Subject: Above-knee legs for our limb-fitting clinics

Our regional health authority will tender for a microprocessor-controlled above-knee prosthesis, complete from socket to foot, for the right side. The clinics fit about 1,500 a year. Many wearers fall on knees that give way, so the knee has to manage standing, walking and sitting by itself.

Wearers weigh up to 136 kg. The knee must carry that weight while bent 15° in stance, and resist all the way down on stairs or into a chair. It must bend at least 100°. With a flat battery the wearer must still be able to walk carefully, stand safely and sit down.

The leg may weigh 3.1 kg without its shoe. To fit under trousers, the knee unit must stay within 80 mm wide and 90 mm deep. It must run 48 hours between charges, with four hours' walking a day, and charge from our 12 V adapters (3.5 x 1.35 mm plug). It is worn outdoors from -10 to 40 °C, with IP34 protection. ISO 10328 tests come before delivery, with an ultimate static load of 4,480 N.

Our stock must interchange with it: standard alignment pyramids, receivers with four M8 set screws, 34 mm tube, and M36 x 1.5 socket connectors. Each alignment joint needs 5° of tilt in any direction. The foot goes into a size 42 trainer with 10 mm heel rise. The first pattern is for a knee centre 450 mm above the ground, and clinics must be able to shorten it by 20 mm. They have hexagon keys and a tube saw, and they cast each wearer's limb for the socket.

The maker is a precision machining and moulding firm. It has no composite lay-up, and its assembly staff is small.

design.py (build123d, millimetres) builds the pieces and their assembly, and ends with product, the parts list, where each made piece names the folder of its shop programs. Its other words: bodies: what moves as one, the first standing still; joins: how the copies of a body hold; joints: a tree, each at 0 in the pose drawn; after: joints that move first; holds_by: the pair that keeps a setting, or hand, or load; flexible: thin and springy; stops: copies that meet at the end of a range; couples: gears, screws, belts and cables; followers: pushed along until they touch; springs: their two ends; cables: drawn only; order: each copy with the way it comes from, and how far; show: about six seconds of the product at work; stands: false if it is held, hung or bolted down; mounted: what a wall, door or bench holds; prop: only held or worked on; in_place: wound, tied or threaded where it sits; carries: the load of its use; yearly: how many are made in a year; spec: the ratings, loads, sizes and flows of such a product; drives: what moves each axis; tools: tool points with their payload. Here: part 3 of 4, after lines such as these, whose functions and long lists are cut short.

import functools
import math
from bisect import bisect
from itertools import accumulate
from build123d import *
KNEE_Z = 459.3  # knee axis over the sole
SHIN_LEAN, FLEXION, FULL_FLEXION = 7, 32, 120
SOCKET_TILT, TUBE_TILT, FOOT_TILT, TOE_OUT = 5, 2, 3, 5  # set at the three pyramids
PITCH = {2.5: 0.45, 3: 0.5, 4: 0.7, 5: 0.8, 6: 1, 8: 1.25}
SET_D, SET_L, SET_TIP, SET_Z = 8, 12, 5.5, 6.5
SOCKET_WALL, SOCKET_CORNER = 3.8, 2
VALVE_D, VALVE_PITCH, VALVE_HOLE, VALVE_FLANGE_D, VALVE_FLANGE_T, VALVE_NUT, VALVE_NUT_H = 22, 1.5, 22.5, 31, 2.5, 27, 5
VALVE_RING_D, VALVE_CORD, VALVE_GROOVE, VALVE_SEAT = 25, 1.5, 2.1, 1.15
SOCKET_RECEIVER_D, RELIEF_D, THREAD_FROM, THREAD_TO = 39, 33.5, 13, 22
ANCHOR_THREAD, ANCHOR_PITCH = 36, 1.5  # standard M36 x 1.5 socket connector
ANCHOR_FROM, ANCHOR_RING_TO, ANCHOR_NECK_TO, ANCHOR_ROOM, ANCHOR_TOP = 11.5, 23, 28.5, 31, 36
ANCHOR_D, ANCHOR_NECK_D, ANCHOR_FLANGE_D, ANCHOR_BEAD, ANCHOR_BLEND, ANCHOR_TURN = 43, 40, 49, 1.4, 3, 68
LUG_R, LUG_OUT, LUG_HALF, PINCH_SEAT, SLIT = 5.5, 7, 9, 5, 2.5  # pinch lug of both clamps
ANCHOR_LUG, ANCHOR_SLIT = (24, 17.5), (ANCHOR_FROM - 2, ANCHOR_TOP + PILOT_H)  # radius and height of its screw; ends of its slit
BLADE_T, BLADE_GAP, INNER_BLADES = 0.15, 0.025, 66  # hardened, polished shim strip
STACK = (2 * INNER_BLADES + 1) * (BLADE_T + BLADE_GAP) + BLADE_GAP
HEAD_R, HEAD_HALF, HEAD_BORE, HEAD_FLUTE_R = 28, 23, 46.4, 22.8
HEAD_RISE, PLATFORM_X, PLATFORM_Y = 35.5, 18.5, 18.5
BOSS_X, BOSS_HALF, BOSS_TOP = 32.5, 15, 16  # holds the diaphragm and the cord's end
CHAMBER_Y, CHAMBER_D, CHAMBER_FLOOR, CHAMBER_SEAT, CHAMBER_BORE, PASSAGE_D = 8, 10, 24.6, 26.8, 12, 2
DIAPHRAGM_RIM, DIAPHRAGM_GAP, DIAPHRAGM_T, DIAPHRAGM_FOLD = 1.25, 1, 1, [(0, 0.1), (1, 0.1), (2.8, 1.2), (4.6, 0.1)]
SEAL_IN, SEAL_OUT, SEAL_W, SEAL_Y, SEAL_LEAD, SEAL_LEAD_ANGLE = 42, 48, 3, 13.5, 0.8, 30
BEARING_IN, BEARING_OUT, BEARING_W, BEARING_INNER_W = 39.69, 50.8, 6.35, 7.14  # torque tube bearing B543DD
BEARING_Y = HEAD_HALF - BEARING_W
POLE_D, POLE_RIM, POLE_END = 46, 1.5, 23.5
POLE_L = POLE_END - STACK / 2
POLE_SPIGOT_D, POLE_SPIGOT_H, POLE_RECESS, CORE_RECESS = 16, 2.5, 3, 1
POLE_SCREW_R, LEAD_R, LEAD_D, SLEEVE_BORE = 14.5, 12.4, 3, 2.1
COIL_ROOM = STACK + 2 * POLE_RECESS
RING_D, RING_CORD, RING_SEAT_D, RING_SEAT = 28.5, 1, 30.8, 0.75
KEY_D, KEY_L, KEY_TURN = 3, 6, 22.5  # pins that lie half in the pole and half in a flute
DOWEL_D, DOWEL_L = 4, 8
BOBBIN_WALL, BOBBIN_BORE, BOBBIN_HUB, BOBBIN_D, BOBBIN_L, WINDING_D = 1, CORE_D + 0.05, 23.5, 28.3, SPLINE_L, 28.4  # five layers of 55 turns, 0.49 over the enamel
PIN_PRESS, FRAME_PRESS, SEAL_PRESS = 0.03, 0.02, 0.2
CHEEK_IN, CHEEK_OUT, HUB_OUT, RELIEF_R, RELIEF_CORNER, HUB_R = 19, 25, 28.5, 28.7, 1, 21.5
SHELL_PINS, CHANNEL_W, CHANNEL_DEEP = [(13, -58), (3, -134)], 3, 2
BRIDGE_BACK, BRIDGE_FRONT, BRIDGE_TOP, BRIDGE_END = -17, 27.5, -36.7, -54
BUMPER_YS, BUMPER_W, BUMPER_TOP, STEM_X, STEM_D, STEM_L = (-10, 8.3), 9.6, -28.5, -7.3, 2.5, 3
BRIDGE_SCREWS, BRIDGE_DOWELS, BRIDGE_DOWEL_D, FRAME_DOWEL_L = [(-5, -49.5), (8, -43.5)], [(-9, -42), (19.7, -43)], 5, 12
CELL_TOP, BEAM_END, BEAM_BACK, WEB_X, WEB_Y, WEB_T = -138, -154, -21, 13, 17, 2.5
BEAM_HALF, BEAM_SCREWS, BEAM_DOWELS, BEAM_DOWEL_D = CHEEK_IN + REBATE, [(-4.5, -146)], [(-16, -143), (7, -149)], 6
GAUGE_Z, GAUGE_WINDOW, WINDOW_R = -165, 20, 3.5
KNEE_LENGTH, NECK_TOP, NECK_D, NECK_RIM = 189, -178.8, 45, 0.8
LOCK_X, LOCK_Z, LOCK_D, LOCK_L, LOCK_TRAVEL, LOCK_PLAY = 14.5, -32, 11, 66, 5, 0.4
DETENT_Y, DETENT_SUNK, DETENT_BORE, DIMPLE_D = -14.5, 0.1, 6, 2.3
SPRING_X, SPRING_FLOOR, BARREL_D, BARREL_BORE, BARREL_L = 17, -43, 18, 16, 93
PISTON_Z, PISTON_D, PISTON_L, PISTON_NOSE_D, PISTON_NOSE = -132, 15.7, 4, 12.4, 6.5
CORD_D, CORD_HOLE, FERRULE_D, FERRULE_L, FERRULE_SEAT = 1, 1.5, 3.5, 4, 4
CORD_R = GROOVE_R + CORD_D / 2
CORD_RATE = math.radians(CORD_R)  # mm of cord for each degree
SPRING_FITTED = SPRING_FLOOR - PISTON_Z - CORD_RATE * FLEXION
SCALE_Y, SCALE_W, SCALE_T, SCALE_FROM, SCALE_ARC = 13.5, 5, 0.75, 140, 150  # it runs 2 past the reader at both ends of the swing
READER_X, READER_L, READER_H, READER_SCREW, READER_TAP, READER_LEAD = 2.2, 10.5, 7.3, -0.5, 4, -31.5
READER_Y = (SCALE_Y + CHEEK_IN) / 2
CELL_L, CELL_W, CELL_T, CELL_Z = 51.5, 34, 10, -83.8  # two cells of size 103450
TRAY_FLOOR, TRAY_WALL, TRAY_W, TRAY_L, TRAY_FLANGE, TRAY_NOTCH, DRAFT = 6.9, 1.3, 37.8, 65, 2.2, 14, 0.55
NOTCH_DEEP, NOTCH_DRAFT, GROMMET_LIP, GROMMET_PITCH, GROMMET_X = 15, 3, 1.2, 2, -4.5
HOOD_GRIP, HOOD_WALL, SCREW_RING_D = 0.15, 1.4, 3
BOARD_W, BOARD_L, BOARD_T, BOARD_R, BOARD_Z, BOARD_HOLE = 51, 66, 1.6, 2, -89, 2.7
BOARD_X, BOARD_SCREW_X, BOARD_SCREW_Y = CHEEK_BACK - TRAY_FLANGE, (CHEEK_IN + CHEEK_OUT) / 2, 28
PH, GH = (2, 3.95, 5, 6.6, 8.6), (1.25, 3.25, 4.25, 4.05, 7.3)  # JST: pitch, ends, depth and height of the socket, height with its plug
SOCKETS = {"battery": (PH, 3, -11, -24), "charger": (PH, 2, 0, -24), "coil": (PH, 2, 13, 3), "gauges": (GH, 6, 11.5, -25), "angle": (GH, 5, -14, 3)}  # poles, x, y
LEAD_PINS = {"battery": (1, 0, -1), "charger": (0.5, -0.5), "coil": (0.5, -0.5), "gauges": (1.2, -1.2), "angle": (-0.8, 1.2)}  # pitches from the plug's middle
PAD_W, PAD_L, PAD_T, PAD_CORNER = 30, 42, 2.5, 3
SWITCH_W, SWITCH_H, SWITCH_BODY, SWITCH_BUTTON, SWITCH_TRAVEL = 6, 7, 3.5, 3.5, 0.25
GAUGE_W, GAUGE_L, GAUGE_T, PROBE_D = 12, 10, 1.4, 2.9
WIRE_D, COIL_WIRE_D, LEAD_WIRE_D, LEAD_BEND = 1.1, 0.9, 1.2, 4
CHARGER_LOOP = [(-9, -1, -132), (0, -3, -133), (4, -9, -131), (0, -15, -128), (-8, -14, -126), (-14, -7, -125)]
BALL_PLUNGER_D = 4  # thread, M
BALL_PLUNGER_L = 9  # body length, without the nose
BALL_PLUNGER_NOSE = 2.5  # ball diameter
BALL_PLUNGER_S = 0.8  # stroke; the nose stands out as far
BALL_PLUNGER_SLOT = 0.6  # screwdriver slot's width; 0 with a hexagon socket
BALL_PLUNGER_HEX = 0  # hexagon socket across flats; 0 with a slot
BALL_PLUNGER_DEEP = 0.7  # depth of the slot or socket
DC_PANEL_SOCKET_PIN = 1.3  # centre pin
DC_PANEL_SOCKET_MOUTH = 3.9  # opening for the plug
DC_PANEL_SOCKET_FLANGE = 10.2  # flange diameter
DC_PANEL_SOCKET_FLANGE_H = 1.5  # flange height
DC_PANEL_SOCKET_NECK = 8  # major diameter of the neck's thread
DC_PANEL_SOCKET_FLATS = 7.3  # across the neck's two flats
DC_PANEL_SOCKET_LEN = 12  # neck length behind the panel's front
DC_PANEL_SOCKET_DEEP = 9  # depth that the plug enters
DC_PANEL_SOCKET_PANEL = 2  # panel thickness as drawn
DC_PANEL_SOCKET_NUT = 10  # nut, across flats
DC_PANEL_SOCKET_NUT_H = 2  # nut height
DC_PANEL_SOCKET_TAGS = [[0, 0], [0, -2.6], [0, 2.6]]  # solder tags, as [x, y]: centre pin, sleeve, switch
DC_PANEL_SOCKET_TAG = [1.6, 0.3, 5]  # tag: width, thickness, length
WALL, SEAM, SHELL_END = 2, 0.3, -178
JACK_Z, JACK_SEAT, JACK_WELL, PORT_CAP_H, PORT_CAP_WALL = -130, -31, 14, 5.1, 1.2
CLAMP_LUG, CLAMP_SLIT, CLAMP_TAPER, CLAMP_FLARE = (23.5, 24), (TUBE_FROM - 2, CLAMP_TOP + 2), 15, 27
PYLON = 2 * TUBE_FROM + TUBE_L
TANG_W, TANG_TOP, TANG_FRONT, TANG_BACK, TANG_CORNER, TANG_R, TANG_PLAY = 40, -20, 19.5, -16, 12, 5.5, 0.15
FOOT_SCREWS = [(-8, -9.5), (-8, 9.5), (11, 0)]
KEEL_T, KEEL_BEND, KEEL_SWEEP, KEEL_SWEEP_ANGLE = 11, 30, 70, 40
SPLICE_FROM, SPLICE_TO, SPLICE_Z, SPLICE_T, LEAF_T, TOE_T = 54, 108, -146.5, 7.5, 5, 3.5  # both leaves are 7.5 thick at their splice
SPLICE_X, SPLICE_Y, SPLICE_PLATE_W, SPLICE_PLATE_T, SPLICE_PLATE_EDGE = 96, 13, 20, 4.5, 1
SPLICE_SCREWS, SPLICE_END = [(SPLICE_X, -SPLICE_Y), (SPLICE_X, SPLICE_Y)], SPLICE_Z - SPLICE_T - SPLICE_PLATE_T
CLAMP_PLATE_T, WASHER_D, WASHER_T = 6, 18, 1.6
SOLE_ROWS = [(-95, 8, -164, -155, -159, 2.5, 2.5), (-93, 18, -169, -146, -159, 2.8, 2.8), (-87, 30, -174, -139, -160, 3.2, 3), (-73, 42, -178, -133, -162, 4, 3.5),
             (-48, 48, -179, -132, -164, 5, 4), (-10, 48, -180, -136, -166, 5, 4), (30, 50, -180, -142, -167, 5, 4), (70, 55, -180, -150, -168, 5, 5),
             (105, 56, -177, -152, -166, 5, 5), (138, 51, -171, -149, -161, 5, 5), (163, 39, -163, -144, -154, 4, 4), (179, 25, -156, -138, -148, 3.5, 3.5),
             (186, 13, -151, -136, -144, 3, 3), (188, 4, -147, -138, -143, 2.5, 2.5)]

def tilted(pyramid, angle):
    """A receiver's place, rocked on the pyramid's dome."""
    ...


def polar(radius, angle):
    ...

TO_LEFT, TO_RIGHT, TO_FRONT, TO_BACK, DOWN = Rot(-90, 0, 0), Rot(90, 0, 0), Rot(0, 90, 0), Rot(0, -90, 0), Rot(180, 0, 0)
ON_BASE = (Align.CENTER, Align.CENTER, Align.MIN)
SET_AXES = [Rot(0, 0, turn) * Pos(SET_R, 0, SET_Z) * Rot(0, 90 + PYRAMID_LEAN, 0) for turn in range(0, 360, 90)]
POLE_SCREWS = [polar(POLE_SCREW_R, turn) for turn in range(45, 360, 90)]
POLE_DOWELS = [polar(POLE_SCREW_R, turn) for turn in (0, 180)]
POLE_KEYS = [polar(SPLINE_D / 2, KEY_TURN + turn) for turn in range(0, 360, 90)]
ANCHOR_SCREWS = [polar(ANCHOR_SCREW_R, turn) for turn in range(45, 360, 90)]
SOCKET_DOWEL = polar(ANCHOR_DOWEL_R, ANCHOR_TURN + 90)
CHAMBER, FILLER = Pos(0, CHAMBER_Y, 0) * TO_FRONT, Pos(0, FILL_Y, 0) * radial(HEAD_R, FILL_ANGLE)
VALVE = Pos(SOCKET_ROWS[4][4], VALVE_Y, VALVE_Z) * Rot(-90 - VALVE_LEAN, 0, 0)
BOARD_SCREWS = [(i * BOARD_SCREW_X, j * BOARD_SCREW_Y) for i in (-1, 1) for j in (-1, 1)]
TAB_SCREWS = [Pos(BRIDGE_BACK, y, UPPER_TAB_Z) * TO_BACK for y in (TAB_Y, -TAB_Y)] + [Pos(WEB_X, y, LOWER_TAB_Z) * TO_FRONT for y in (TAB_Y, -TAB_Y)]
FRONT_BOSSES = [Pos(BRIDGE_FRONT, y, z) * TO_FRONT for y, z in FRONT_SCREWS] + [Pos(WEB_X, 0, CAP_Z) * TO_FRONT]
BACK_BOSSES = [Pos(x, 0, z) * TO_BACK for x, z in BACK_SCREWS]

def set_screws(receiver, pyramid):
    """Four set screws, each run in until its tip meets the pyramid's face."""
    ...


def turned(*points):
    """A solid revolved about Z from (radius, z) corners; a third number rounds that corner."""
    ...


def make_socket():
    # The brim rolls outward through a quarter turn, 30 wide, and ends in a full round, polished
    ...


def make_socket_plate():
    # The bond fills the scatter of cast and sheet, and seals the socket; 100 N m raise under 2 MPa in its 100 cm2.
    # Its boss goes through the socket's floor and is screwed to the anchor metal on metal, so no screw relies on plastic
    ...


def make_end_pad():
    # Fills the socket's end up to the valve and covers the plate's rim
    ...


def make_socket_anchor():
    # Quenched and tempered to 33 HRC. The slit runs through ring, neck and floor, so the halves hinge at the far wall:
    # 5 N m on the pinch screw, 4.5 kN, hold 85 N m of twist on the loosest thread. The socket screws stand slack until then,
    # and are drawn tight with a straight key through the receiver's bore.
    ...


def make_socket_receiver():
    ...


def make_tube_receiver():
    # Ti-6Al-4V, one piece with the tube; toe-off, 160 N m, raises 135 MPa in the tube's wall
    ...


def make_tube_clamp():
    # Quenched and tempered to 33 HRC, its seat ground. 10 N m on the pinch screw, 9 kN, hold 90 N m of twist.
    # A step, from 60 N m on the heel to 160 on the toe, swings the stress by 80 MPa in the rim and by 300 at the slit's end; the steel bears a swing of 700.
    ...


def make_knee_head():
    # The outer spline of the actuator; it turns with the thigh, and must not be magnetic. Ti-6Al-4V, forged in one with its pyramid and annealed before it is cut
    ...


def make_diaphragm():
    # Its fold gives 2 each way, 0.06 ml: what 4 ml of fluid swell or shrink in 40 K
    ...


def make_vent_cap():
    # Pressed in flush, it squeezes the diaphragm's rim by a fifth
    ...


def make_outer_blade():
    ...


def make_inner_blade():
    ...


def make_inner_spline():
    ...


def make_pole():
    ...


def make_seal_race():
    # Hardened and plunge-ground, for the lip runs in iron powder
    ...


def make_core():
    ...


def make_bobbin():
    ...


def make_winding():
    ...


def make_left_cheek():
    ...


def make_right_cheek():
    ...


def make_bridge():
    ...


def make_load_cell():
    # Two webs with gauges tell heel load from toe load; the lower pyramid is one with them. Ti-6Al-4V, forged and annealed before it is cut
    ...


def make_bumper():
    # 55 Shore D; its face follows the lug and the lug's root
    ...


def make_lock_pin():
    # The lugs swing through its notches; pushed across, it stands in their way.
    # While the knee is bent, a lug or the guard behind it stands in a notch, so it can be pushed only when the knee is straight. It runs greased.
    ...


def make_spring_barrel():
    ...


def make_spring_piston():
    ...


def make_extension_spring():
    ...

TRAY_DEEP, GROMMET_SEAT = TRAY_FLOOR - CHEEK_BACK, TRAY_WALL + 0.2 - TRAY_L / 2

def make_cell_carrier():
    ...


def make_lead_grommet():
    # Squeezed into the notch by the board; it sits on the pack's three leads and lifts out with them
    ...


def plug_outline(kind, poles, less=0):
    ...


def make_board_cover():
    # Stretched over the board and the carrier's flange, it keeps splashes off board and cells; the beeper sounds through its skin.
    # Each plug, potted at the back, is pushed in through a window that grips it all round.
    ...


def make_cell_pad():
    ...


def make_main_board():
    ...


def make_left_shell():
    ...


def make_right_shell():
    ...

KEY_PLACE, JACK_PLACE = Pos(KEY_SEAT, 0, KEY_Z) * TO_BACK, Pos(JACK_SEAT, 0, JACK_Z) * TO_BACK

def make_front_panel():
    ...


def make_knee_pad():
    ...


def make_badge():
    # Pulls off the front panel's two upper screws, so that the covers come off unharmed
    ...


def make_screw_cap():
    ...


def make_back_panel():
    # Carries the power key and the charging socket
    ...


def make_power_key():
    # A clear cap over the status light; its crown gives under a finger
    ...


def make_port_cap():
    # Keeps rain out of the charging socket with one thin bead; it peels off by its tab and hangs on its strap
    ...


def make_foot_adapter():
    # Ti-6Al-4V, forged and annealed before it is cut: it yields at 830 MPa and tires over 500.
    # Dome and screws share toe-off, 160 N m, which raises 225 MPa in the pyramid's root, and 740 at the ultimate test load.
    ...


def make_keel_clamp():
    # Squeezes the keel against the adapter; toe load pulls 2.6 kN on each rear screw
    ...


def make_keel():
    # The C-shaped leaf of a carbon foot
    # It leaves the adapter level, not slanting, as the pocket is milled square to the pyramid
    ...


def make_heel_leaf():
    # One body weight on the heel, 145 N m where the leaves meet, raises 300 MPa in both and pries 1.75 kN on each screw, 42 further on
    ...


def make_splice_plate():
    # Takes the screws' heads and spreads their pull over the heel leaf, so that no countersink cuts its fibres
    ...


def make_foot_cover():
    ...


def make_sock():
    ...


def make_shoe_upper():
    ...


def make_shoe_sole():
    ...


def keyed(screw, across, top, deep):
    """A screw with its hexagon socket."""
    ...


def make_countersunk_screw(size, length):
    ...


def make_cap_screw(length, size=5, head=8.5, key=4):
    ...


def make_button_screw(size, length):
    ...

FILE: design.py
def make_set_screw(size, length, tip):
    edge = size / 2 - 0.6 * min(size / 5, 1)
    return keyed(turned((0, -length), (tip / 2, -length), (size / 2, (size - tip) / 2 - length), (size / 2, edge - size / 2), (edge, 0), (0, 0)), size / 2, 0, 0.39 * length)


def make_dowel(d, length):
    return turned((0, 0), (0.4 * d, 0), (d / 2, 0.1 * d), (d / 2, length - 0.1 * d), (0.4 * d, length), (0, length))


def ring(bore, outside, high):
    return turned((bore / 2, 0), (outside / 2, 0), (outside / 2, high), (bore / 2, high))


def make_washer():
    return ring(6.4, WASHER_D, WASHER_T)


def make_lock_nut():
    with BuildPart() as nut:
        with BuildSketch():
            RegularPolygon(10 / 2, 6, major_radius=False)
        extrude(amount=5.2)
        add(turned((0, 5.2), (4.7, 5.2), (4.7, 7, 1), (0, 7)))
        Cylinder(6 / 2, 20, mode=Mode.SUBTRACT)
    return nut.part


def make_bearing_inner_ring():
    bore, low, high = BEARING_IN / 2, (BEARING_W - BEARING_INNER_W) / 2, (BEARING_W + BEARING_INNER_W) / 2
    return turned((bore, low, 0.3), (bore + 1.6, low), (bore + 1.6, high), (bore, high, 0.3))


def make_bearing_outer_ring():
    # Drawn as one with the balls and seals
    rim = BEARING_OUT / 2
    return turned((rim - 3.7, 0), (rim, 0, 0.3), (rim, BEARING_W, 0.3), (rim - 3.7, BEARING_W))


def make_lip_seal():
    lip, case = (SEAL_IN - SEAL_PRESS) / 2, (SEAL_OUT + SEAL_PRESS) / 2
    return turned((lip, 0.3), (lip + 0.6, 0.1), (lip + 1.1, SEAL_W - 1), (case - 0.8, SEAL_W - 1), (case - 0.8, 0), (case, 0), (case, SEAL_W), (lip + 0.9, SEAL_W), (lip, 1))


def make_o_ring(bore, cord):
    with BuildPart() as seal:
        Torus((bore + cord) / 2, cord / 2)
    return seal.part


def make_ball_plunger_body():
    r = BALL_PLUNGER_NOSE / 2
    lip = 0.12 * r
    mouth = math.sqrt(r * r - max(0, r - BALL_PLUNGER_S - lip) ** 2) + 0.02
    with BuildPart() as body:
        with Locations((0, 0, -BALL_PLUNGER_L / 2)):
            Cylinder(BALL_PLUNGER_D / 2, BALL_PLUNGER_L)
        chamfer(body.edges().filter_by(GeomType.CIRCLE), 0.08 * BALL_PLUNGER_D)
        with Locations((0, 0, -lip / 2)):
            Cylinder(mouth, lip, mode=Mode.SUBTRACT)  # rolled in, keeps the ball
        with Locations((0, 0, -lip - 0.3 * BALL_PLUNGER_L)):
            Cylinder(r + 0.05, 0.6 * BALL_PLUNGER_L, mode=Mode.SUBTRACT)  # room for the spring
        if BALL_PLUNGER_SLOT:
            with Locations((0, 0, BALL_PLUNGER_DEEP / 2 - BALL_PLUNGER_L)):
                Box(2 * BALL_PLUNGER_D, BALL_PLUNGER_SLOT, BALL_PLUNGER_DEEP, mode=Mode.SUBTRACT)
        else:
            with BuildSketch(Plane.XY.offset(-BALL_PLUNGER_L)):
                RegularPolygon(BALL_PLUNGER_HEX / 2, 6, major_radius=False)
            extrude(amount=BALL_PLUNGER_DEEP, mode=Mode.SUBTRACT)
    return body.part


def make_ball_plunger_ball():
    with BuildPart() as ball:
        with Locations((0, 0, BALL_PLUNGER_S - BALL_PLUNGER_NOSE / 2)):
            Sphere(BALL_PLUNGER_NOSE / 2)
    return ball.part


def make_ferrule():
    return ring(CORD_D + 0.1, FERRULE_D, FERRULE_L)


def make_sleeve(start):
    """Keeps a lead off the edges of its hole, as far as the floor of the cheek's channel."""
    return ring(SLEEVE_BORE, LEAD_D + 0.1, HUB_OUT - CHANNEL_DEEP - start)


def make_coil_thermistor():
    length = HUB_OUT - CHANNEL_DEEP - COIL_ROOM / 2
    return turned((0, 0), (PROBE_D / 2, 0, 1), (PROBE_D / 2, length), (0, length))


def make_angle_scale():
    with BuildPart() as scale_tape:
        with BuildSketch(Plane.XY.rotated((0, -SCALE_FROM, 0))):
            with Locations((HEAD_R, SCALE_Y)):
                Rectangle(SCALE_T, SCALE_W, align=Align.MIN)
        revolve(axis=-Axis.Y, revolution_arc=SCALE_ARC)
    return scale_tape.part


def make_angle_reader():
    with BuildPart() as reader:
        Box(READER_L, CHEEK_IN - SCALE_Y, READER_H, align=ON_BASE)
        with Locations((READER_SCREW - READER_X, 0, 0)):
            Cylinder(2.5 / 2, READER_TAP, align=ON_BASE, mode=Mode.SUBTRACT)
    return reader.part


def make_strain_gauge():
    with BuildPart() as gauge:
        Box(GAUGE_L, GAUGE_W, GAUGE_T, align=ON_BASE)
    return gauge.part


def make_battery():
    with BuildPart() as pack:
        with BuildSketch(Plane.XZ):
            with GridLocations(0, CELL_T, 1, 2):
                RectangleRounded(CELL_W, CELL_T, 3)
        extrude(amount=CELL_L / 2, both=True)
    return pack.part


def make_board_socket(kind, poles):
    pitch, ends, deep, high, _ = kind
    with BuildPart() as socket:
        Box(pitch * poles + ends, deep, high, align=ON_BASE)
        with Locations((0, 0, 1.5)):
            Box(pitch * poles + ends - 1.8, deep - 1.2, high, align=ON_BASE, mode=Mode.SUBTRACT)
            Box(pitch, deep, high, align=(Align.CENTER, Align.MIN, Align.MIN), mode=Mode.SUBTRACT)  # keyway
    return socket.part


def make_plug(kind, poles):
    with BuildPart() as plug:
        extrude(Plane.XY.offset(1.5) * plug_outline(kind, poles), kind[-1] - 1.5)
    return plug.part


def make_switch_body():
    with BuildPart() as body:
        Box(SWITCH_W, SWITCH_W, SWITCH_BODY, align=ON_BASE)
        with GridLocations(7.5, 4.5, 2, 2):
            Box(1.6, 0.7, 0.3, align=ON_BASE)
        with Locations((0, 0, SWITCH_BODY - 0.8 - SWITCH_TRAVEL)):
            Cylinder(SWITCH_BUTTON / 2 + 0.05, 2, align=ON_BASE, mode=Mode.SUBTRACT)
    return body.part


def make_switch_button():
    return turned((0, SWITCH_BODY - 0.8), (SWITCH_BUTTON / 2, SWITCH_BODY - 0.8), (SWITCH_BUTTON / 2, SWITCH_H, 0.2), (0, SWITCH_H))


def make_dc_panel_socket_body():
    with BuildPart() as body:
        Cylinder(DC_PANEL_SOCKET_NECK / 2, DC_PANEL_SOCKET_LEN, align=(Align.CENTER, Align.CENTER, Align.MAX))
        Box(DC_PANEL_SOCKET_NECK, DC_PANEL_SOCKET_FLATS, 2 * DC_PANEL_SOCKET_LEN, mode=Mode.INTERSECT)  # two flats keep it from turning
        Cylinder(DC_PANEL_SOCKET_FLANGE / 2, DC_PANEL_SOCKET_FLANGE_H, align=(Align.CENTER, Align.CENTER, Align.MIN))
        chamfer(body.edges().group_by(Axis.Z)[-1], 0.5)
        with Locations((0, 0, DC_PANEL_SOCKET_FLANGE_H)):
            Cylinder(DC_PANEL_SOCKET_MOUTH / 2, DC_PANEL_SOCKET_DEEP, align=(Align.CENTER, Align.CENTER, Align.MAX), mode=Mode.SUBTRACT)
    return body.part


def make_dc_panel_socket_metal():
    wide, thick, long = DC_PANEL_SOCKET_TAG
    with BuildPart() as metal:
        with Locations((0, 0, DC_PANEL_SOCKET_FLANGE_H - DC_PANEL_SOCKET_DEEP)):
            Cylinder(DC_PANEL_SOCKET_PIN / 2, DC_PANEL_SOCKET_DEEP - 1, align=(Align.CENTER, Align.CENTER, Align.MIN))
        fillet(metal.edges().group_by(Axis.Z)[-1], 0.3 * DC_PANEL_SOCKET_PIN)
        for x, y in DC_PANEL_SOCKET_TAGS:
            with Locations((x, y, -DC_PANEL_SOCKET_LEN - long / 2)):
                Box(wide, thick, long)
            with Locations(Location((x, y, -DC_PANEL_SOCKET_LEN - 0.65 * long), (90, 0, 0))):
                Cylinder(0.28 * wide, 2, mode=Mode.SUBTRACT)  # wire eye
    return metal.part


def make_dc_panel_socket_nut():
    with BuildPart() as nut:
        with BuildSketch(Plane.XY.offset(-DC_PANEL_SOCKET_PANEL)):
            RegularPolygon(DC_PANEL_SOCKET_NUT / 2, 6, major_radius=False, rotation=30)
            Circle(DC_PANEL_SOCKET_NECK / 2 + 0.02, mode=Mode.SUBTRACT)
        extrude(amount=-DC_PANEL_SOCKET_NUT_H)
    return nut.part


def make_air_valve():
    # Lets air out of the socket and none in; its nut draws the flange, with an O-ring in its face, onto the flat inside the wall
    neck, flange, seat, back, top = VALVE_D / 2, VALVE_FLANGE_D / 2, -SOCKET_WALL, -SOCKET_WALL - VALVE_FLANGE_T, VALVE_NUT_H + 1
    with BuildPart() as valve:
        add(turned((neck - 3, back), (flange, back, 1.5), (flange, seat), (neck, seat), (neck, top), (4, top), (4, top + 2, 1), (0, top + 2), (0, back + 1), (neck - 3, back + 1)))
        with Locations((0, 0, seat - VALVE_SEAT)):
            add(ring(VALVE_RING_D + VALVE_CORD - VALVE_GROOVE, VALVE_RING_D + VALVE_CORD + VALVE_GROOVE, VALVE_SEAT), mode=Mode.SUBTRACT)
    return valve.part


def make_valve_nut():
    with BuildPart() as nut:
        with BuildSketch():
            RegularPolygon(VALVE_NUT / 2, 6, major_radius=False)
            Circle(VALVE_D / 2, mode=Mode.SUBTRACT)
        extrude(amount=VALVE_NUT_H)
    return nut.part


# ---- Where the links stand ----
KNEE = Pos(0, 0, KNEE_Z)
SHIN, THIGH = KNEE * Rot(0, -SHIN_LEAN, 0), KNEE * Rot(0, -SHIN_LEAN - FLEXION, 0)
UPPER_PYRAMID, LOWER_PYRAMID = THIGH * Pos(0, 0, HEAD_RISE), SHIN * Pos(0, 0, -KNEE_LENGTH) * DOWN
SOCKET = tilted(UPPER_PYRAMID, SOCKET_TILT)

ANCHOR = SOCKET * Rot(0, 0, ANCHOR_TURN)
TUBE = tilted(LOWER_PYRAMID, TUBE_TILT)
CLAMP = TUBE * Pos(0, 0, PYLON) * DOWN * Rot(0, 0, -TOE_OUT)
FOOT = tilted(CLAMP, -FOOT_TILT)
BOARD = SHIN * Location(Plane((BOARD_X, 0, BOARD_Z), x_dir=(0, -1, 0), z_dir=(-1, 0, 0)))
ON_BOARD = BOARD * Pos(0, 0, BOARD_T)
SIDES = [TO_LEFT, Rot(0, 0, 180) * TO_LEFT]  # z points outward, y down
POLES = [SHIN * way * Pos(0, 0, STACK / 2) for way in SIDES]
BLADES = [Pos(0, 0, BLADE_GAP - STACK / 2 + k * (BLADE_T + BLADE_GAP)) for k in range(2 * INNER_BLADES + 1)]
CORD_END = THIGH * Pos(CORD_R, 0, BOSS_TOP - FERRULE_L)
PISTON = SHIN * Pos(SPRING_X, 0, PISTON_Z + CORD_RATE * FLEXION)
DETENT = SHIN * Pos(LOCK_X, DETENT_Y, BRIDGE_TOP - DETENT_SUNK)
BALL_IN = BALL_PLUNGER_S - DETENT_SUNK - DIMPLE_D / 2 + BALL_PLUNGER_NOSE * (math.sqrt(0.5) - 0.5)  # seated in its dimple


def both_sides(places, y):
    """Places on the left cheek, then on the right; z points outward."""
    return [SHIN * Pos(x, way * y, z) * turn for way, turn in zip((1, -1), SIDES) for x, z in places]


def pinch_place(frame, radius, z):
    return frame * Pos(-radius, 0, z) * TO_RIGHT * Pos(0, 0, PINCH_SEAT)


def board_place(name):
    return ON_BOARD * Pos(*SOCKETS[name][2:])


if __name__ == "__main__":
    outer_blade, inner_blade, pole, lip_seal, o_ring = make_outer_blade(), make_inner_blade(), make_pole(), make_lip_seal(), make_o_ring(RING_D, RING_CORD)
    inner_ring, outer_ring, key_pin, dowel = make_bearing_inner_ring(), make_bearing_outer_ring(), make_dowel(KEY_D, KEY_L), make_dowel(DOWEL_D, DOWEL_L)
    alignment_screw, pinch_screw, cover_screw, board_screw = make_set_screw(SET_D, SET_L, SET_TIP), make_cap_screw(14), make_button_screw(3, 8), make_button_screw(2.5, 8)
    socket_screw, core_screw, screw_seal = make_cap_screw(16), make_countersunk_screw(5, 16), make_o_ring(SCREW_RING_D, RING_CORD)
    pole_screw, bridge_screw, cell_screw, keel_screw, splice_screw = (make_countersunk_screw(*size) for size in ((4, 10), (4, 12), (6, 12), (6, 25), (6, 30)))
    bridge_dowel, cell_dowel = make_dowel(BRIDGE_DOWEL_D, FRAME_DOWEL_L), make_dowel(BEAM_DOWEL_D, FRAME_DOWEL_L)
    seal_race, bumper, ferrule = make_seal_race(), make_bumper(), make_ferrule()
    gauge, washer, lock_nut = make_strain_gauge(), make_washer(), make_lock_nut()
    power_socket, power_plug = make_board_socket(PH, 2), make_plug(PH, 2)
    assembly = Compound(children=[
        SOCKET * make_socket(),  # Socket-1
        SOCKET * VALVE * make_air_valve(),  # Air valve-1
        SOCKET * VALVE * Pos(0, 0, -SOCKET_WALL - VALVE_SEAT / 2) * make_o_ring(VALVE_RING_D, VALVE_CORD),  # Valve seal-1
        SOCKET * VALVE * make_valve_nut(),  # Valve nut-1
        SOCKET * make_socket_plate(),  # Socket plate-1
        SOCKET * make_end_pad(),  # End pad-1
        SOCKET * Pos(*SOCKET_DOWEL, ANCHOR_TOP - DOWEL_L / 2) * dowel,  # Anchor dowel-1
        *[ANCHOR * Pos(x, y, ANCHOR_ROOM) * DOWN * socket_screw for x, y in ANCHOR_SCREWS],  # Socket screw
        ANCHOR * make_socket_anchor(),  # Socket anchor-1
        SOCKET * make_socket_receiver(),  # Socket receiver-1
        *[place * pinch_screw for place in (pinch_place(ANCHOR, *ANCHOR_LUG), pinch_place(CLAMP, *CLAMP_LUG))],  # Pinch screw
        *[place * alignment_screw for pair in ((SOCKET, UPPER_PYRAMID), (TUBE, LOWER_PYRAMID), (CLAMP, FOOT)) for place in set_screws(*pair)],  # Alignment screw
        THIGH * make_knee_head(),  # Knee head-1
        *[THIGH * TO_LEFT * place * outer_blade for place in BLADES[::2]],  # Outer blade
        *[SHIN * TO_LEFT * place * inner_blade for place in BLADES[1::2]],  # Inner blade
        *[place * pole for place in POLES],  # Pole
        *[place * Pos(0, 0, POLE_RIM) * seal_race for place in POLES],  # Seal race
        SHIN * TO_LEFT * make_inner_spline(),  # Inner spline-1
        SHIN * TO_LEFT * make_core(),  # Core-1
        SHIN * SIDES[1] * make_bobbin(),  # Bobbin-1
        SHIN * SIDES[1] * make_winding(),  # Winding-1
        *[place * Pos(x, y, 0.5) * key_pin for place in POLES for x, y in POLE_KEYS],  # Key pin
        *[place * Pos(x, y, POLE_L - DOWEL_L / 2) * dowel for place in POLES for x, y in POLE_DOWELS],  # Pole dowel
        *[place * Pos(0, 0, POLE_L + POLE_SPIGOT_H) * core_screw for place in POLES],  # Core screw
        *[place * Pos(0, 0, POLE_RECESS - 0.4 * RING_CORD) * o_ring for place in POLES],  # O-ring
        *[THIGH * way * Pos(0, 0, SEAL_Y) * lip_seal for way in SIDES],  # Lip seal
        *[THIGH * way * Pos(0, 0, BEARING_Y) * outer_ring for way in SIDES],  # Bearing outer ring
        *[SHIN * way * Pos(0, 0, BEARING_Y) * inner_ring for way in SIDES],  # Bearing inner ring
        THIGH * FILLER * Pos(0, 0, -0.2) * make_set_screw(4, 4, 2.5),  # Filling screw-1
        THIGH * make_angle_scale(),  # Angle scale-1
        THIGH * CHAMBER * Pos(0, 0, CHAMBER_SEAT) * make_diaphragm(),  # Diaphragm-1
        THIGH * CHAMBER * Pos(0, 0, CHAMBER_SEAT + DIAPHRAGM_GAP) * make_vent_cap(),  # Vent cap-1
        SHIN * make_left_cheek(),  # Left cheek-1
        SHIN * make_right_cheek(),  # Right cheek-1
        *[place * pole_screw for place in both_sides(POLE_SCREWS, HUB_OUT)],  # Pole screw
        *[place * bridge_screw for place in both_sides(BRIDGE_SCREWS, CHEEK_OUT)],  # Bridge screw
        *[place * cell_screw for place in both_sides(BEAM_SCREWS, CHEEK_OUT)],  # Load cell screw
        *[place * bridge_dowel for place in both_sides(BRIDGE_DOWELS, CHEEK_OUT - FRAME_DOWEL_L)],  # Bridge dowel
        *[place * cell_dowel for place in both_sides(BEAM_DOWELS, CHEEK_OUT - FRAME_DOWEL_L)],  # Load cell dowel
        *[place * dowel for place in both_sides(SHELL_PINS, CHEEK_IN + 1)],  # Shell pin
        SHIN * Pos(0, -COIL_ROOM / 2, -LEAD_R) * TO_RIGHT * make_sleeve(COIL_ROOM / 2),  # Coil sleeve-1
        SHIN * Pos(0, COIL_ROOM / 2, -LEAD_R) * TO_LEFT * make_coil_thermistor(),  # Coil thermistor-1
        SHIN * Pos(0, CHEEK_IN, READER_LEAD) * TO_LEFT * make_sleeve(CHEEK_IN),  # Reader sleeve-1
        SHIN * make_bridge(),  # Bridge-1
        *[SHIN * Pos(0, y, 0) * bumper for y in BUMPER_YS],  # Bumper
        SHIN * Pos(READER_X, READER_Y, BRIDGE_TOP) * make_angle_reader(),  # Angle reader-1
        SHIN * Pos(READER_SCREW, READER_Y, BRIDGE_END) * DOWN * make_button_screw(2.5, 20),  # Reader screw-1
        SHIN * Pos(LOCK_X, -LOCK_TRAVEL / 2, LOCK_Z) * TO_LEFT * make_lock_pin(),  # Lock pin-1
        DETENT * make_ball_plunger_body(),  # Ball plunger-1
        DETENT * Pos(0, 0, -BALL_IN) * make_ball_plunger_ball(),  # Detent ball-1
        SHIN * Pos(SPRING_X, 0, SPRING_FLOOR - BARREL_L) * make_spring_barrel(),  # Spring barrel-1
        PISTON * make_spring_piston(),  # Spring piston-1
        PISTON * make_extension_spring(),  # Extension spring-1
        *[place * ferrule for place in (PISTON * Pos(0, 0, -PISTON_L), CORD_END)],  # Ferrule
        SHIN * make_load_cell(),  # Load cell-1
        *[SHIN * Pos(way * WEB_X, 0, GAUGE_Z) * turn * gauge for way, turn in ((1, TO_FRONT), (-1, TO_BACK))],  # Strain gauge
        BOARD * make_cell_carrier(),  # Cell carrier-1
        BOARD * Pos(0, CELL_Z - BOARD_Z, TRAY_WALL - TRAY_DEEP - TRAY_FLANGE + CELL_T) * make_battery(),  # Battery-1
        BOARD * Pos(0, CELL_Z - BOARD_Z, -PAD_T) * make_cell_pad(),  # Cell pad-1
        *[BOARD * Pos(x, y, RING_SEAT / 2 - TRAY_FLANGE) * screw_seal for x, y in BOARD_SCREWS],  # Screw seal
        BOARD * make_lead_grommet(),  # Lead grommet-1
        BOARD * make_board_cover(),  # Board cover-1
        BOARD * make_main_board(),  # Main board-1
        *[ON_BOARD * Pos(x, y) * board_screw for x, y in BOARD_SCREWS],  # Board screw
        ON_BOARD * make_switch_body(),  # Switch-1
        ON_BOARD * make_switch_button(),  # Switch button-1
        board_place("battery") * make_board_socket(PH, 3),  # Battery socket-1
        board_place("battery") * make_plug(PH, 3),  # Battery plug-1
        *[board_place(name) * power_socket for name in ("charger", "coil")],  # Power socket
        *[board_place(name) * power_plug for name in ("charger", "coil")],  # Power plug
        board_place("gauges") * make_board_socket(GH, 6),  # Gauge socket-1
        board_place("gauges") * make_plug(GH, 6),  # Gauge plug-1
        board_place("angle") * make_board_socket(GH, 5),  # Reader socket-1
        board_place("angle") * make_plug(GH, 5),  # Reader plug-1
        SHIN * make_left_shell(),  # Left shell-1
        SHIN * make_right_shell(),  # Right shell-1
        SHIN * make_front_panel(),  # Front panel-1
        SHIN * make_back_panel(),  # Back panel-1
        *[SHIN * place * Pos(0, 0, WALL) * cover_screw for place in TAB_SCREWS + FRONT_BOSSES + BACK_BOSSES],  # Cover screw
        SHIN * make_knee_pad(),  # Knee pad-1
        SHIN * make_badge(),  # Badge-1
        SHIN * make_screw_cap(),  # Screw cap-1
        SHIN * KEY_PLACE * make_power_key(),  # Power key-1
        SHIN * JACK_PLACE * make_dc_panel_socket_body(),  # Charging socket-1
        SHIN * JACK_PLACE * make_dc_panel_socket_metal(),  # Charging contacts-1
        SHIN * JACK_PLACE * make_dc_panel_socket_nut(),  # Socket nut-1
        SHIN * JACK_PLACE * make_port_cap(),  # Port cap-1
        TUBE * make_tube_receiver(),  # Tube receiver-1
        CLAMP * make_tube_clamp(),  # Tube clamp-1
        FOOT * make_foot_adapter(),  # Foot adapter-1
        FOOT * make_keel(),  # Keel-1
        FOOT * make_heel_leaf(),  # Heel leaf-1
        FOOT * Pos(0, 0, TANG_TOP - KEEL_T - CLAMP_PLATE_T) * make_keel_clamp(),  # Keel clamp-1
        *[FOOT * Pos(x, y, TANG_TOP - KEEL_T - CLAMP_PLATE_T) * DOWN * keel_screw for x, y in FOOT_SCREWS],  # Keel screw
        FOOT * Pos(SPLICE_X, 0, SPLICE_END) * make_splice_plate(),  # Splice plate-1
        *[FOOT * Pos(x, y, SPLICE_END) * DOWN * splice_screw for x, y in SPLICE_SCREWS],  # Splice screw
        *[FOOT * Pos(x, y, SPLICE_Z + SPLICE_T) * washer for x, y in SPLICE_SCREWS],  # Washer
        *[FOOT * Pos(x, y, SPLICE_Z + SPLICE_T + WASHER_T) * lock_nut for x, y in SPLICE_SCREWS],  # Lock nut
        FOOT * make_foot_cover(),  # Foot cover-1
        FOOT * make_sock(),  # Sock-1
        FOOT * make_shoe_upper(),  # Shoe upper-1
        FOOT * make_shoe_sole(),  # Shoe sole-1
    ])


# ---- Cables ----
def point(frame, *place):
    return list((frame * Pos(*place)).position)


def way(frame, *direction):
    return list((frame * Pos(*direction)).position - frame.position)


def cable(d, finish, stops):
    """A cable through (body, point) stops; at each it heads from the one before to the one after."""
    spots = [Vector(spot) for _, spot in stops]
    heads = [((b - here).normalized() if b != here else Vector()) + ((here - a).normalized() if a != here else Vector()) for a, here, b in zip(spots[:1] + spots, spots, spots[1:] + spots[-1:])]
    return {"d": d, "finish": finish, "through": [[body, spot, list(head.normalized())] for (body, spot), head in zip(stops, heads)]}


def lead(d, finish, route, socket, pin=0):
    """A lead along its route in the shin, then round into its plug from behind."""
    (pitch, *_, mated), _, _, y = SOCKETS[socket]
    bend = [(math.copysign(LEAD_BEND - along, y), mated + out) for along, out in (polar(LEAD_BEND, turn) for turn in (90, 45, 0))]
    plug = [point(board_place(socket), pin * pitch, *p) for p in bend + [(0, mated - 1)]]
    return cable(d, finish, [("shin", spot) for spot in [point(SHIN, *p) for p in route] + plug])


def copies(name, count, first=1):
    return [f"{name}-{k}" for k in range(first, first + count)]


def put(names, frame, direction, travel):
    return {"put": [names] if isinstance(names, str) else names, "from": way(frame, *direction), "travel": travel}


def thread(male, d, start, end, pitch=None):
    return {"male": male, "d": d, "pitch": pitch or PITCH[d], "from": list(start), "to": list(end)}


def made(name, material, finish, **more):
    return {name: {"folder": name.lower().replace(" ", "_"), "material": material, "finish": finish, **more}}


UP, BELOW, AHEAD, BEHIND, LEFT, RIGHT = (0, 0, 1), (0, 0, -1), (1, 0, 0), (-1, 0, 0), (0, 1, 0), (0, -1, 0)
DURAL, ALLOY, IRON, SHELL_PLASTIC = "aluminium 7075-T6", "aluminium 6061-T6", "mild steel S235", "PC-ABS"
HARD_STAINLESS, RACE_STEEL, TITANIUM, CAST_ALLOY = "stainless steel 420", "bearing steel 100Cr6", "titanium grade 2", "aluminium A356"
TITANIUM_ALLOY = "titanium grade 5"  # Ti-6Al-4V
MATT_BLACK, BLACK_ANODISED = "#2b2a2d plastic", "black anodised"
BEARING = "full complement torque tube ball bearing B543DD, sealed, 39.69 x 50.8 x 7.14, radial, 6.8 kN static"
PLUNGER, SWITCH, JACK = "ball plunger M4 x 9, slot, steel, 4 to 9 N", "tactile switch 6 x 6 x 7, surface mount, 1.6 N", "DC barrel socket, panel 3.5 x 1.35, M8, 12 V 1 A"
AIR_VALVE = "socket expulsion valve, M22 x 1.5, with release button, inside flange and back nut"
LEAVES, TRAINER = "carbon-epoxy foot spring, size 26, for 136 kg: keel and heel leaf", "running shoe, right, size 42"
SCREWED_AXES = [frame * axis for frame in (SOCKET, TUBE, CLAMP) for axis in SET_AXES]


def alignment(first):
    return [put(f"Alignment screw-{k + 1}", SCREWED_AXES[k], UP, 16) for k in range(first - 1, first + 3)]


def pole_steps(k):
    """A pole with its race, keys and dowels, built aside."""
    return {"group": f"pole {k}", "steps": [{"put": [f"Pole-{k}"]}, put(f"Seal race-{k}", POLES[k - 1], UP, 15), put(copies("Key pin", 4, 4 * k - 3), POLES[k - 1], BELOW, 10),
                                            put(copies("Pole dowel", 2, 2 * k - 1), POLES[k - 1], UP, 10)]}


def bearing_steps(k, direction):
    return [put(f"Lip seal-{k}", SHIN, direction, 20), put([f"Bearing outer ring-{k}", f"Bearing inner ring-{k}"], SHIN, direction, 15)]


def cheek_steps(k, name, direction):
    return [put(name, SHIN, direction, 20), put(copies("Pole screw", 4, 4 * k - 3) + copies("Bridge screw", 2, 2 * k - 1) + [f"Load cell screw-{k}"], SHIN, direction, 20)]


def dowel_steps(name):
    return [put(copies(name, 2), SHIN, LEFT, 12), put(copies(name, 2, 3), SHIN, RIGHT, 12)]


product = {
    "name": "Above-knee prosthesis with a magnetorheological microprocessor knee",
    "yearly": 1500,
    "pieces": {
        **made("Socket", "copolyester", "#2a2624 plastic"),
        **made("Socket plate", CAST_ALLOY, "aluminium"),
        **made("End pad", "foam", "cream foam"),
        **made("Socket anchor", HARD_STAINLESS, "stainless steel", threads=[thread(False, ANCHOR_THREAD, (0, 0, ANCHOR_FROM), (0, 0, ANCHOR_NECK_TO - 1), ANCHOR_PITCH)]),
        **made("Socket receiver", TITANIUM_ALLOY, "titanium", threads=[thread(True, ANCHOR_THREAD, (0, 0, THREAD_FROM), (0, 0, THREAD_TO), ANCHOR_PITCH)]),
        **made("Knee head", TITANIUM_ALLOY, "titanium"),
        **made("Diaphragm", "rubber FKM", "black rubber"),
        **made("Vent cap", DURAL, "aluminium"),
        **made("Outer blade", "spring steel", "steel"),
        **made("Inner blade", "spring steel", "steel"),
        **made("Pole", IRON, "nickel"),
        **made("Seal race", RACE_STEEL, "ground steel"),
        **made("Core", IRON, "nickel"),
        **made("Inner spline", TITANIUM, "titanium"),
        **made("Bobbin", "PBT-GF30", "cream plastic"),
        **made("Left cheek", DURAL, "aluminium"),
        **made("Right cheek", DURAL, "aluminium"),
        **made("Bridge", DURAL, "aluminium"),
        **made("Bumper", "TPU", "red rubber"),
        **made("Load cell", TITANIUM_ALLOY, "titanium"),
        **made("Lock pin", HARD_STAINLESS, "blackened steel"),
        **made("Spring barrel", ALLOY, "aluminium"),
        **made("Spring piston", "acetal (POM)", "white plastic"),
        **made("Extension spring", "spring steel", "zinc steel"),
        **made("Cell carrier", SHELL_PLASTIC + " V0", "dark grey plastic"),
        **made("Lead grommet", "rubber EPDM", "black rubber"),
        **made("Board cover", "silicone", "clear"),
        **made("Cell pad", "foam", "dark grey foam"),
        **made("Main board", "FR4", "green"),
        **made("Left shell", SHELL_PLASTIC, MATT_BLACK),
        **made("Right shell", SHELL_PLASTIC, MATT_BLACK),
        **made("Front panel", SHELL_PLASTIC, MATT_BLACK),
        **made("Back panel", SHELL_PLASTIC, MATT_BLACK),
        **made("Knee pad", "rubber EPDM", "#303033 rubber"),
        **made("Badge", "rubber EPDM", "#303033 rubber"),
        **made("Screw cap", "rubber EPDM", "#303033 rubber"),
        **made("Port cap", "rubber EPDM", "#303033 rubber"),
        **made("Power key", "silicone", "clear"),
        **made("Tube receiver", TITANIUM_ALLOY, "titanium"),
        **made("Tube clamp", HARD_STAINLESS, "blackened steel"),
        **made("Foot adapter", TITANIUM_ALLOY, "titanium"),
        **made("Keel clamp", DURAL, BLACK_ANODISED),
        **made("Splice plate", DURAL, BLACK_ANODISED),
        **made("Foot cover", "silicone", "#d9b79a rubber"),
        "Keel": {"bought": LEAVES, "material": "carbon fibre epoxy laminate", "finish": "#1c1c1e plastic", "grams": 191},
        "Heel leaf": {"bought": LEAVES, "material": "carbon fibre epoxy laminate", "finish": "#1c1c1e plastic", "grams": 91},
        "Sock": {"bought": "ankle sock, knitted cotton", "material": "fabric", "finish": "#77767c fabric", "grams": 20, "prop": True},
        "Shoe upper": {"bought": TRAINER, "material": "fabric", "finish": "#232226 fabric", "grams": 110, "prop": True},
        "Shoe sole": {"bought": TRAINER, "material": "foam", "finish": "#2c2b2f rubber", "grams": 200, "prop": True},
        "Air valve": {"bought": AIR_VALVE, "material": "ABS", "finish": "black plastic", "grams": 6, "threads": [thread(True, VALVE_D, (0, 0, 1 - SOCKET_WALL), (0, 0, VALVE_NUT_H + 1), VALVE_PITCH)]},
        "Valve nut": {"bought": AIR_VALVE, "material": "ABS", "finish": "black plastic", "grams": 1.5, "threads": [thread(False, VALVE_D, (0, 0, 0), (0, 0, VALVE_NUT_H), VALVE_PITCH)]},
        "Winding": {"bought": "enamelled copper wire 0.45 mm, class 200, 275 turns, 2.4 ohm, 1.9 A", "material": "copper", "finish": "copper", "grams": 32},
        "Coil thermistor": {"bought": "NTC thermistor probe, 10 kohm, 2.9 mm, with lead", "material": "epoxy", "finish": "black plastic", "grams": 0.2},
        "Bearing outer ring": {"bought": BEARING, "material": "bearing steel", "finish": "ground steel", "grams": 26},
        "Bearing inner ring": {"bought": BEARING, "material": "bearing steel", "finish": "ground steel", "grams": 12},
        "Lip seal": {"bought": "spring-energised PTFE rotary lip seal 42 x 48 x 3", "material": "PTFE", "finish": "dark grey plastic", "grams": 1.6, "flexible": True},
        "O-ring": {"bought": "ORING 28.5x1", "material": "rubber FKM"},
        "Valve seal": {"bought": "ORING 25x1.5", "material": "rubber EPDM"},
        "Screw seal": {"bought": "ORING 3x1", "material": "rubber EPDM"},
        **{name: {"bought": "silicone sleeving 3 x 2, cut to length", "material": "silicone", "finish": "white rubber", "grams": 0.05} for name in ("Coil sleeve", "Reader sleeve")},
        "Key pin": {"bought": "ISO2338 3x6"},
        "Pole dowel": {"bought": "ISO2338 4x8"},
        "Shell pin": {"bought": "ISO2338 4x8"},
        "Anchor dowel": {"bought": "ISO2338 4x8"},
        "Bridge dowel": {"bought": "ISO2338 5x12", "finish": "stainless steel"},
        "Load cell dowel": {"bought": "ISO2338 6x12", "finish": "stainless steel"},
        "Socket screw": {"bought": "ISO4762 M5x16"},
        "Core screw": {"bought": "ISO10642 M5x16"},
        "Load cell screw": {"bought": "ISO10642 M6x12"},
        "Pole screw": {"bought": "ISO10642 M4x10"},
        "Bridge screw": {"bought": "ISO10642 M4x12"},
        "Keel screw": {"bought": "ISO10642 M6x25"},
        "Splice screw": {"bought": "ISO10642 M6x30"},
        "Washer": {"bought": "large or penny washer ISO7093 M6, 18 x 1.6, zinc steel", "material": "mild steel", "finish": "zinc steel", "grams": 2.8},
        "Lock nut": {"bought": "ISO7040 M6"},
        "Pinch screw": {"bought": "ISO4762 M5x14 10.9", "finish": "zinc steel"},
        "Reader screw": {"bought": "ISO7380 M2.5x20"},
        "Alignment screw": {"bought": "ISO4026 M8x12", "finish": "stainless steel"},
        "Filling screw": {"bought": "ISO4026 M4x4"},
        "Cover screw": {"bought": "ISO7380 M3x8", "finish": "blackened steel"},
        "Board screw": {"bought": "ISO7380 M2.5x8"},
        "Ball plunger": {"bought": PLUNGER, "material": "mild steel", "finish": "blackened steel", "grams": 0.67, "threads": [thread(True, 4, (0, 0, -BALL_PLUNGER_L), (0, 0, 0))]},
        "Detent ball": {"bought": PLUNGER, "material": "hardened steel", "finish": "hardened steel", "grams": 0.064},
        "Ferrule": {"bought": "swaged end stop for 1 mm wire rope", "material": "copper", "finish": "copper", "grams": 0.3},
        # The encoder reads eddy currents at 3 MHz and holds no magnet, iron or ferrite, so the brake's stray field of 14 mT doesn't move it
        "Angle scale": {"bought": "absolute-coded inductive tape scale, copper on polyimide, 5 mm wide, self-adhesive", "material": "polyimide", "finish": "brown plastic", "grams": 0.9},
        "Angle reader": {"bought": "miniature absolute inductive encoder read head, air-cored coils, potted, 3.3 V 15 mA, SSI, with lead", "material": "epoxy", "finish": "black plastic", "grams": 1.5,
                         "threads": [thread(False, 2.5, (READER_SCREW - READER_X, 0, 0), (READER_SCREW - READER_X, 0, READER_TAP))]},
        "Strain gauge": {"bought": "encapsulated waterproof foil strain gauge, IP67, full bridge, 1000 ohm, 3.3 V, with lead", "material": "epoxy", "finish": "orange plastic", "grams": 0.3},
        "Battery": {"bought": "lithium polymer pack, 2 cells 103450, 7.4 V, 1800 mAh, with protection, balancer and thermistor", "material": "foil pouch, lithium polymer", "finish": "blue plastic", "grams": 72},
        "Switch": {"bought": SWITCH, "material": "pa6", "finish": "black plastic", "grams": 0.25},
        "Switch button": {"bought": SWITCH, "material": "pom", "finish": "grey plastic", "grams": 0.058},
        "Charging socket": {"bought": JACK, "material": "pa6, glass-filled", "finish": "black plastic", "grams": 0.79, "threads": [thread(True, DC_PANEL_SOCKET_NECK, (0, 0, -DC_PANEL_SOCKET_LEN), (0, 0, 0), 0.75)]},
        "Charging contacts": {"bought": JACK, "material": "brass, nickel-plated", "finish": "nickel", "grams": 0.18},
        "Socket nut": {"bought": JACK, "material": "brass, nickel-plated", "finish": "nickel", "grams": 0.62, "threads": [thread(False, DC_PANEL_SOCKET_NECK, (0, 0, -3.9), (0, 0, -2.1), 0.75)]},
        **{f"{name} {part}": {"bought": f"JST {series} {part}, {poles} poles, {amps} A", "material": "pa6", "finish": "white plastic", "grams": 0.2}
           for name, series, poles, amps in (("Battery", "PH", 3, 2), ("Power", "PH", 2, 2), ("Gauge", "GH", 6, 1), ("Reader", "GH", 5, 1)) for part in ("socket", "plug")},
    },
    "bodies": {
        "thigh": ["Socket-1", "Air valve-1", "Valve seal-1", "Valve nut-1", "Socket plate-1", "End pad-1", "Anchor dowel-1", *copies("Socket screw", 4), "Socket anchor-1", "Socket receiver-1", "Pinch screw-1", *copies("Alignment screw", 4), "Knee head-1",
                  *copies("Outer blade", INNER_BLADES + 1), *copies("Lip seal", 2), *copies("Bearing outer ring", 2), "Filling screw-1", "Angle scale-1", "Diaphragm-1", "Vent cap-1", "Ferrule-2"],
        "shin": [*copies("Inner blade", INNER_BLADES), *copies("Pole", 2), *copies("Seal race", 2), "Inner spline-1", "Core-1", "Bobbin-1", "Winding-1", *copies("Key pin", 8), *copies("Pole dowel", 4),
                 *copies("Core screw", 2), *copies("O-ring", 2), *copies("Bearing inner ring", 2), "Left cheek-1", "Right cheek-1", *copies("Pole screw", 8), *copies("Bridge screw", 4),
                 *copies("Load cell screw", 2), *copies("Bridge dowel", 4), *copies("Load cell dowel", 4), *copies("Shell pin", 4), "Coil sleeve-1", "Coil thermistor-1", "Reader sleeve-1",
                 "Bridge-1", *copies("Bumper", 2), "Angle reader-1", "Reader screw-1", "Ball plunger-1", "Spring barrel-1",
                 "Extension spring-1", "Load cell-1", *copies("Strain gauge", 2), "Cell carrier-1", *copies("Screw seal", 4), "Battery-1", "Lead grommet-1", "Board cover-1", "Cell pad-1", "Main board-1", *copies("Board screw", 4), "Switch-1",
                 "Battery socket-1", "Battery plug-1", *copies("Power socket", 2), *copies("Power plug", 2), "Gauge socket-1", "Gauge plug-1", "Reader socket-1", "Reader plug-1",
                 "Left shell-1", "Right shell-1", "Front panel-1", "Back panel-1", *copies("Cover screw", 9), "Knee pad-1", "Badge-1", "Screw cap-1", "Power key-1", "Charging socket-1", "Charging contacts-1", "Socket nut-1",
                 "Port cap-1", "Tube receiver-1", "Tube clamp-1", "Pinch screw-2", *copies("Alignment screw", 8, 5), "Foot adapter-1", "Keel-1", "Heel leaf-1", "Keel clamp-1",
                 *copies("Keel screw", 3), "Splice plate-1", *copies("Splice screw", 2), *copies("Washer", 2), *copies("Lock nut", 2), "Foot cover-1", "Sock-1", "Shoe upper-1", "Shoe sole-1"],
        "lock": ["Lock pin-1"],
        "detent": ["Detent ball-1"],
        "piston": ["Spring piston-1", "Ferrule-1"],
        "button": ["Switch button-1"],
    },
    # All screws are set with medium threadlocker and the filling screw with thread sealant; neither is listed as a join
    "joins": [
        ["Angle scale-1", "Knee head-1", "glue"], ["Winding-1", "Bobbin-1", "linked"], ["Spring barrel-1", "Bridge-1", "glue"],
        *[[name, "Bridge-1", "press"] for name in copies("Bumper", 2) + copies("Bridge dowel", 4)], *[[name, "Load cell-1", "press"] for name in copies("Load cell dowel", 4)],
        ["Socket plate-1", "Socket-1", "glue"], ["Anchor dowel-1", "Socket plate-1", "press"], ["End pad-1", "Socket plate-1", "glue"], ["Vent cap-1", "Knee head-1", "press"], ["Coil thermistor-1", "Pole-1", "glue"],
        ["Foot cover-1", "Heel leaf-1", "snap"], ["Badge-1", "Front panel-1", "press"], ["Tube receiver-1", "Tube clamp-1", "clamp"], ["Cell pad-1", "Main board-1", "glue"],
        *[["Board cover-1", name, "press"] for name in ("Cell carrier-1", "Main board-1")],
        ["Knee pad-1", "Front panel-1", "glue"], ["Screw cap-1", "Front panel-1", "press"], ["Power key-1", "Back panel-1", "press"], ["Port cap-1", "Back panel-1", "press"],
        *[[name, "Knee head-1", "press"] for name in copies("Lip seal", 2) + copies("Bearing outer ring", 2)],
        *[[f"{name}-{k}", f"Pole-{k}", how] for k in (1, 2) for name, how in (("Bearing inner ring", "glue"), ("Seal race", "press"))],
        *[[name, f"Pole-{k}", "press"] for k in (1, 2) for name in copies("Key pin", 4, 4 * k - 3) + copies("Pole dowel", 2, 2 * k - 1)],
        *[[name, cheek, "press"] for cheek, first in (("Left cheek-1", 1), ("Right cheek-1", 3)) for name in copies("Shell pin", 2, first)],
        *[[name, "Load cell-1", "glue"] for name in copies("Strain gauge", 2)],
        ["Coil sleeve-1", "Pole-2", "press"], ["Reader sleeve-1", "Left cheek-1", "press"], ["Switch-1", "Main board-1", "solder"],
        *[join for name, k in (("Battery", 1), ("Power", 1), ("Power", 2), ("Gauge", 1), ("Reader", 1))
          for join in ([f"{name} socket-{k}", "Main board-1", "solder"], [f"{name} plug-{k}", f"{name} socket-{k}", "press"], ["Board cover-1", f"{name} socket-{k}", "press"])],
    ],

    "joints": [
        {"name": "knee", "type": "hinge", "on": "thigh", "moves": "shin", "at": point(KNEE, 0, 0, 0), "axis": list(LEFT), "range": [-FLEXION, FULL_FLEXION - FLEXION]},
        {"name": "lock", "type": "slide", "on": "shin", "moves": "lock", "at": point(SHIN, LOCK_X, 0, LOCK_Z), "axis": list(LEFT), "range": [0, LOCK_TRAVEL],
         "after": {"knee": -FLEXION}, "holds_by": ["Detent ball-1", "Lock pin-1"]},
        {"name": "detent", "type": "slide", "on": "shin", "moves": "detent", "at": point(DETENT, 0, 0, 0), "axis": way(SHIN, *BELOW), "range": [-BALL_IN, BALL_PLUNGER_S - BALL_IN]},
        {"name": "piston", "type": "slide", "on": "shin", "moves": "piston", "at": point(PISTON, 0, 0, 0), "axis": way(SHIN, *UP), "range": [-CORD_RATE * FLEXION, CORD_RATE * (FULL_FLEXION - FLEXION)]},
        {"name": "button", "type": "slide", "on": "shin", "moves": "button", "at": point(ON_BOARD, 0, 0, SWITCH_H), "axis": way(BOARD, *BELOW), "range": [0, SWITCH_TRAVEL]},
    ],
    "stops": [
        {"joint": "knee", "at": -FLEXION, "between": ["Knee head-1", "Bumper-1"]},
        {"joint": "knee", "at": FULL_FLEXION - FLEXION, "between": ["Knee head-1", "Bridge-1"]},
        *[{"joint": "lock", "at": end, "between": ["Lock pin-1", "Bridge-1"]} for end in (0, LOCK_TRAVEL)],
    ],
    "couples": [{"follows": "piston", "drive": "knee", "ratio": CORD_RATE, "cable": True}],
    "followers": [{"joint": "detent", "between": ["Detent ball-1", "Lock pin-1"], "toward": -1}],
    "springs": [{"copy": "Extension spring-1", "from": ["piston", point(PISTON, 0, 0, 0)], "to": ["shin", point(PISTON, 0, 0, SPRING_FITTED)]}],
    # 1.9 A through 275 turns give 0.7 T and 47 kPa in 134 gaps between radii of 17.8 and 23: 85 N m. That takes 9 W, and 5.5 of the pack's 7.4 V with the coil at 70 C.
    # A wearer of 136 kg asks 77 N m at the 15 degrees of stance. Bent further under his whole weight, as on stairs, the knee yields and brakes the descent, which hip and sound leg share.
    # The gaps are full of magnetorheological fluid with 45% of iron by volume, which isn't drawn
    # This drive is a controlled brake, free without power; the wearer's thigh and the spring move the joint
    "drives": [{"joint": "knee", "by": ["Knee head-1", "Pole-1"], "rated": 85, "peak": 85, "speed": 600, "brake": True}],
    "tools": [{"on": "Shoe sole-1", "at": point(FOOT, 0, 0, SOLE_ROWS[5][2]), "payload_kg": 0}],
    # Rails: battery 7.4 V, 1.5 A in the mean, through fuse F1; 3.3 V, 0.1 A, from regulator U1; the sensors' 3.3 V through switch Q7; 12 V from the mains adapter through F2 and D1 to charger U3.
    # U3 charges at 0.3 A to 8.26 V, for 9.7 hours at most, and only while the pack's thermistor reads 0 to 40 C.
    # Q7 is on only while the leg moves: four hours of walking a day at 95 mA and the rest asleep take 390 mAh. Switched off, the board draws 0.03 mA.
    # Coil, 1.9 A, pulsed and held by shunt R15: full bridge Q1 to Q4, whose reverse pulse clears the blades' remanence before each swing; the pair through the right pole to J3.
    # Its own 2.4 ohm keep a fault to 3.5 A; Q1 or Q4 alone breaks that when the coil's thermistor reads hot, and both fall open when watchdog U7 resets the processor.
    # Absolute angle reader and coil thermistor, 3.3 V: processor pins, two leads through the left cheek to J5. Heel and toe gauges, 3.3 V: amplifiers U5 and U6, two leads to J4.
    # Inertial sensor, beeper, status light and power switch are on the board. There is no stop button: switched off, the knee swings free and is locked by hand.
    # Gauge U8 counts the pack's charge: the beeper warns from 300 mAh down, and the last 100 are kept to brake sitting down.
    "cables": [
        {"d": CORD_D, "finish": "stainless steel", "through": [
            *[["thigh", point(THIGH, CORD_R, 0, z), way(THIGH, *BELOW)] for z in (BOSS_TOP, 0)],
            ["shin", point(SHIN, CORD_R, 0, -1), way(SHIN, -0.06, 0, -1)],
            ["piston", point(PISTON, 0, 0, PISTON_NOSE), way(SHIN, -0.06, 0, -1)], ["piston", point(PISTON, 0, 0, -PISTON_L), way(SHIN, *BELOW)]]},
        *[lead(WIRE_D, colour, [*[(GROMMET_X, GROMMET_PITCH * pin, z) for z in (CELL_Z - CELL_L / 2, -121.3, -123.3)], (-6, 2.5 + 1.9 * pin, -127 + 0.8 * pin), (-10, 8 + 1.4 * pin, -128.5 + 1.2 * pin),
                                (-16, 11 + 1.9 * pin, -126.5), (-24, 11 + 2 * pin, -124), (-29, 11 + 2 * pin, -120.6)], "battery", -pin)
          for pin, colour in zip(LEAD_PINS["battery"], ("red pvc", "black pvc", "white pvc"))],
        # The charging lead's loop lets the back panel be held 70 away while its plug goes in
        *[lead(WIRE_D, colour, [(-15.2, 2.6 * tag, JACK_Z + 0.6), *[(x, y, z - 1.5 * tag) for x, y, z in CHARGER_LOOP], (-19, 2.2 * tag - 2.6, -124.6), (-24.5, 2 * tag - 1, -123), (-29, 2 * tag - 1, -120.6)],
               "charger", LEAD_PINS["charger"][tag])
          for tag, colour in ((0, "red pvc"), (1, "black pvc"))],
        *[lead(COIL_WIRE_D, colour, [(pin, BOBBIN_WALL - BOBBIN_L / 2, -LEAD_R), (pin, -23, -LEAD_R), (pin, -26.5, -LEAD_R), (pin, -29.6, -LEAD_R - 3), (pin, -28.8, -21.5), (pin, -27.4, -30), (pin, -27.2, -41),
                                     (pin - 5, -26.5, -56), (-12, -27.4, -64 - 2 * pin), (-19.5, -27.4, -70 - 2 * pin), (-24.5, -23.5, -73.5 - 2 * pin), (-29, -15 + 2 * pin, -77.5)], "coil", -pin)
          for pin, colour in zip(LEAD_PINS["coil"], ("red pvc", "black pvc"))],
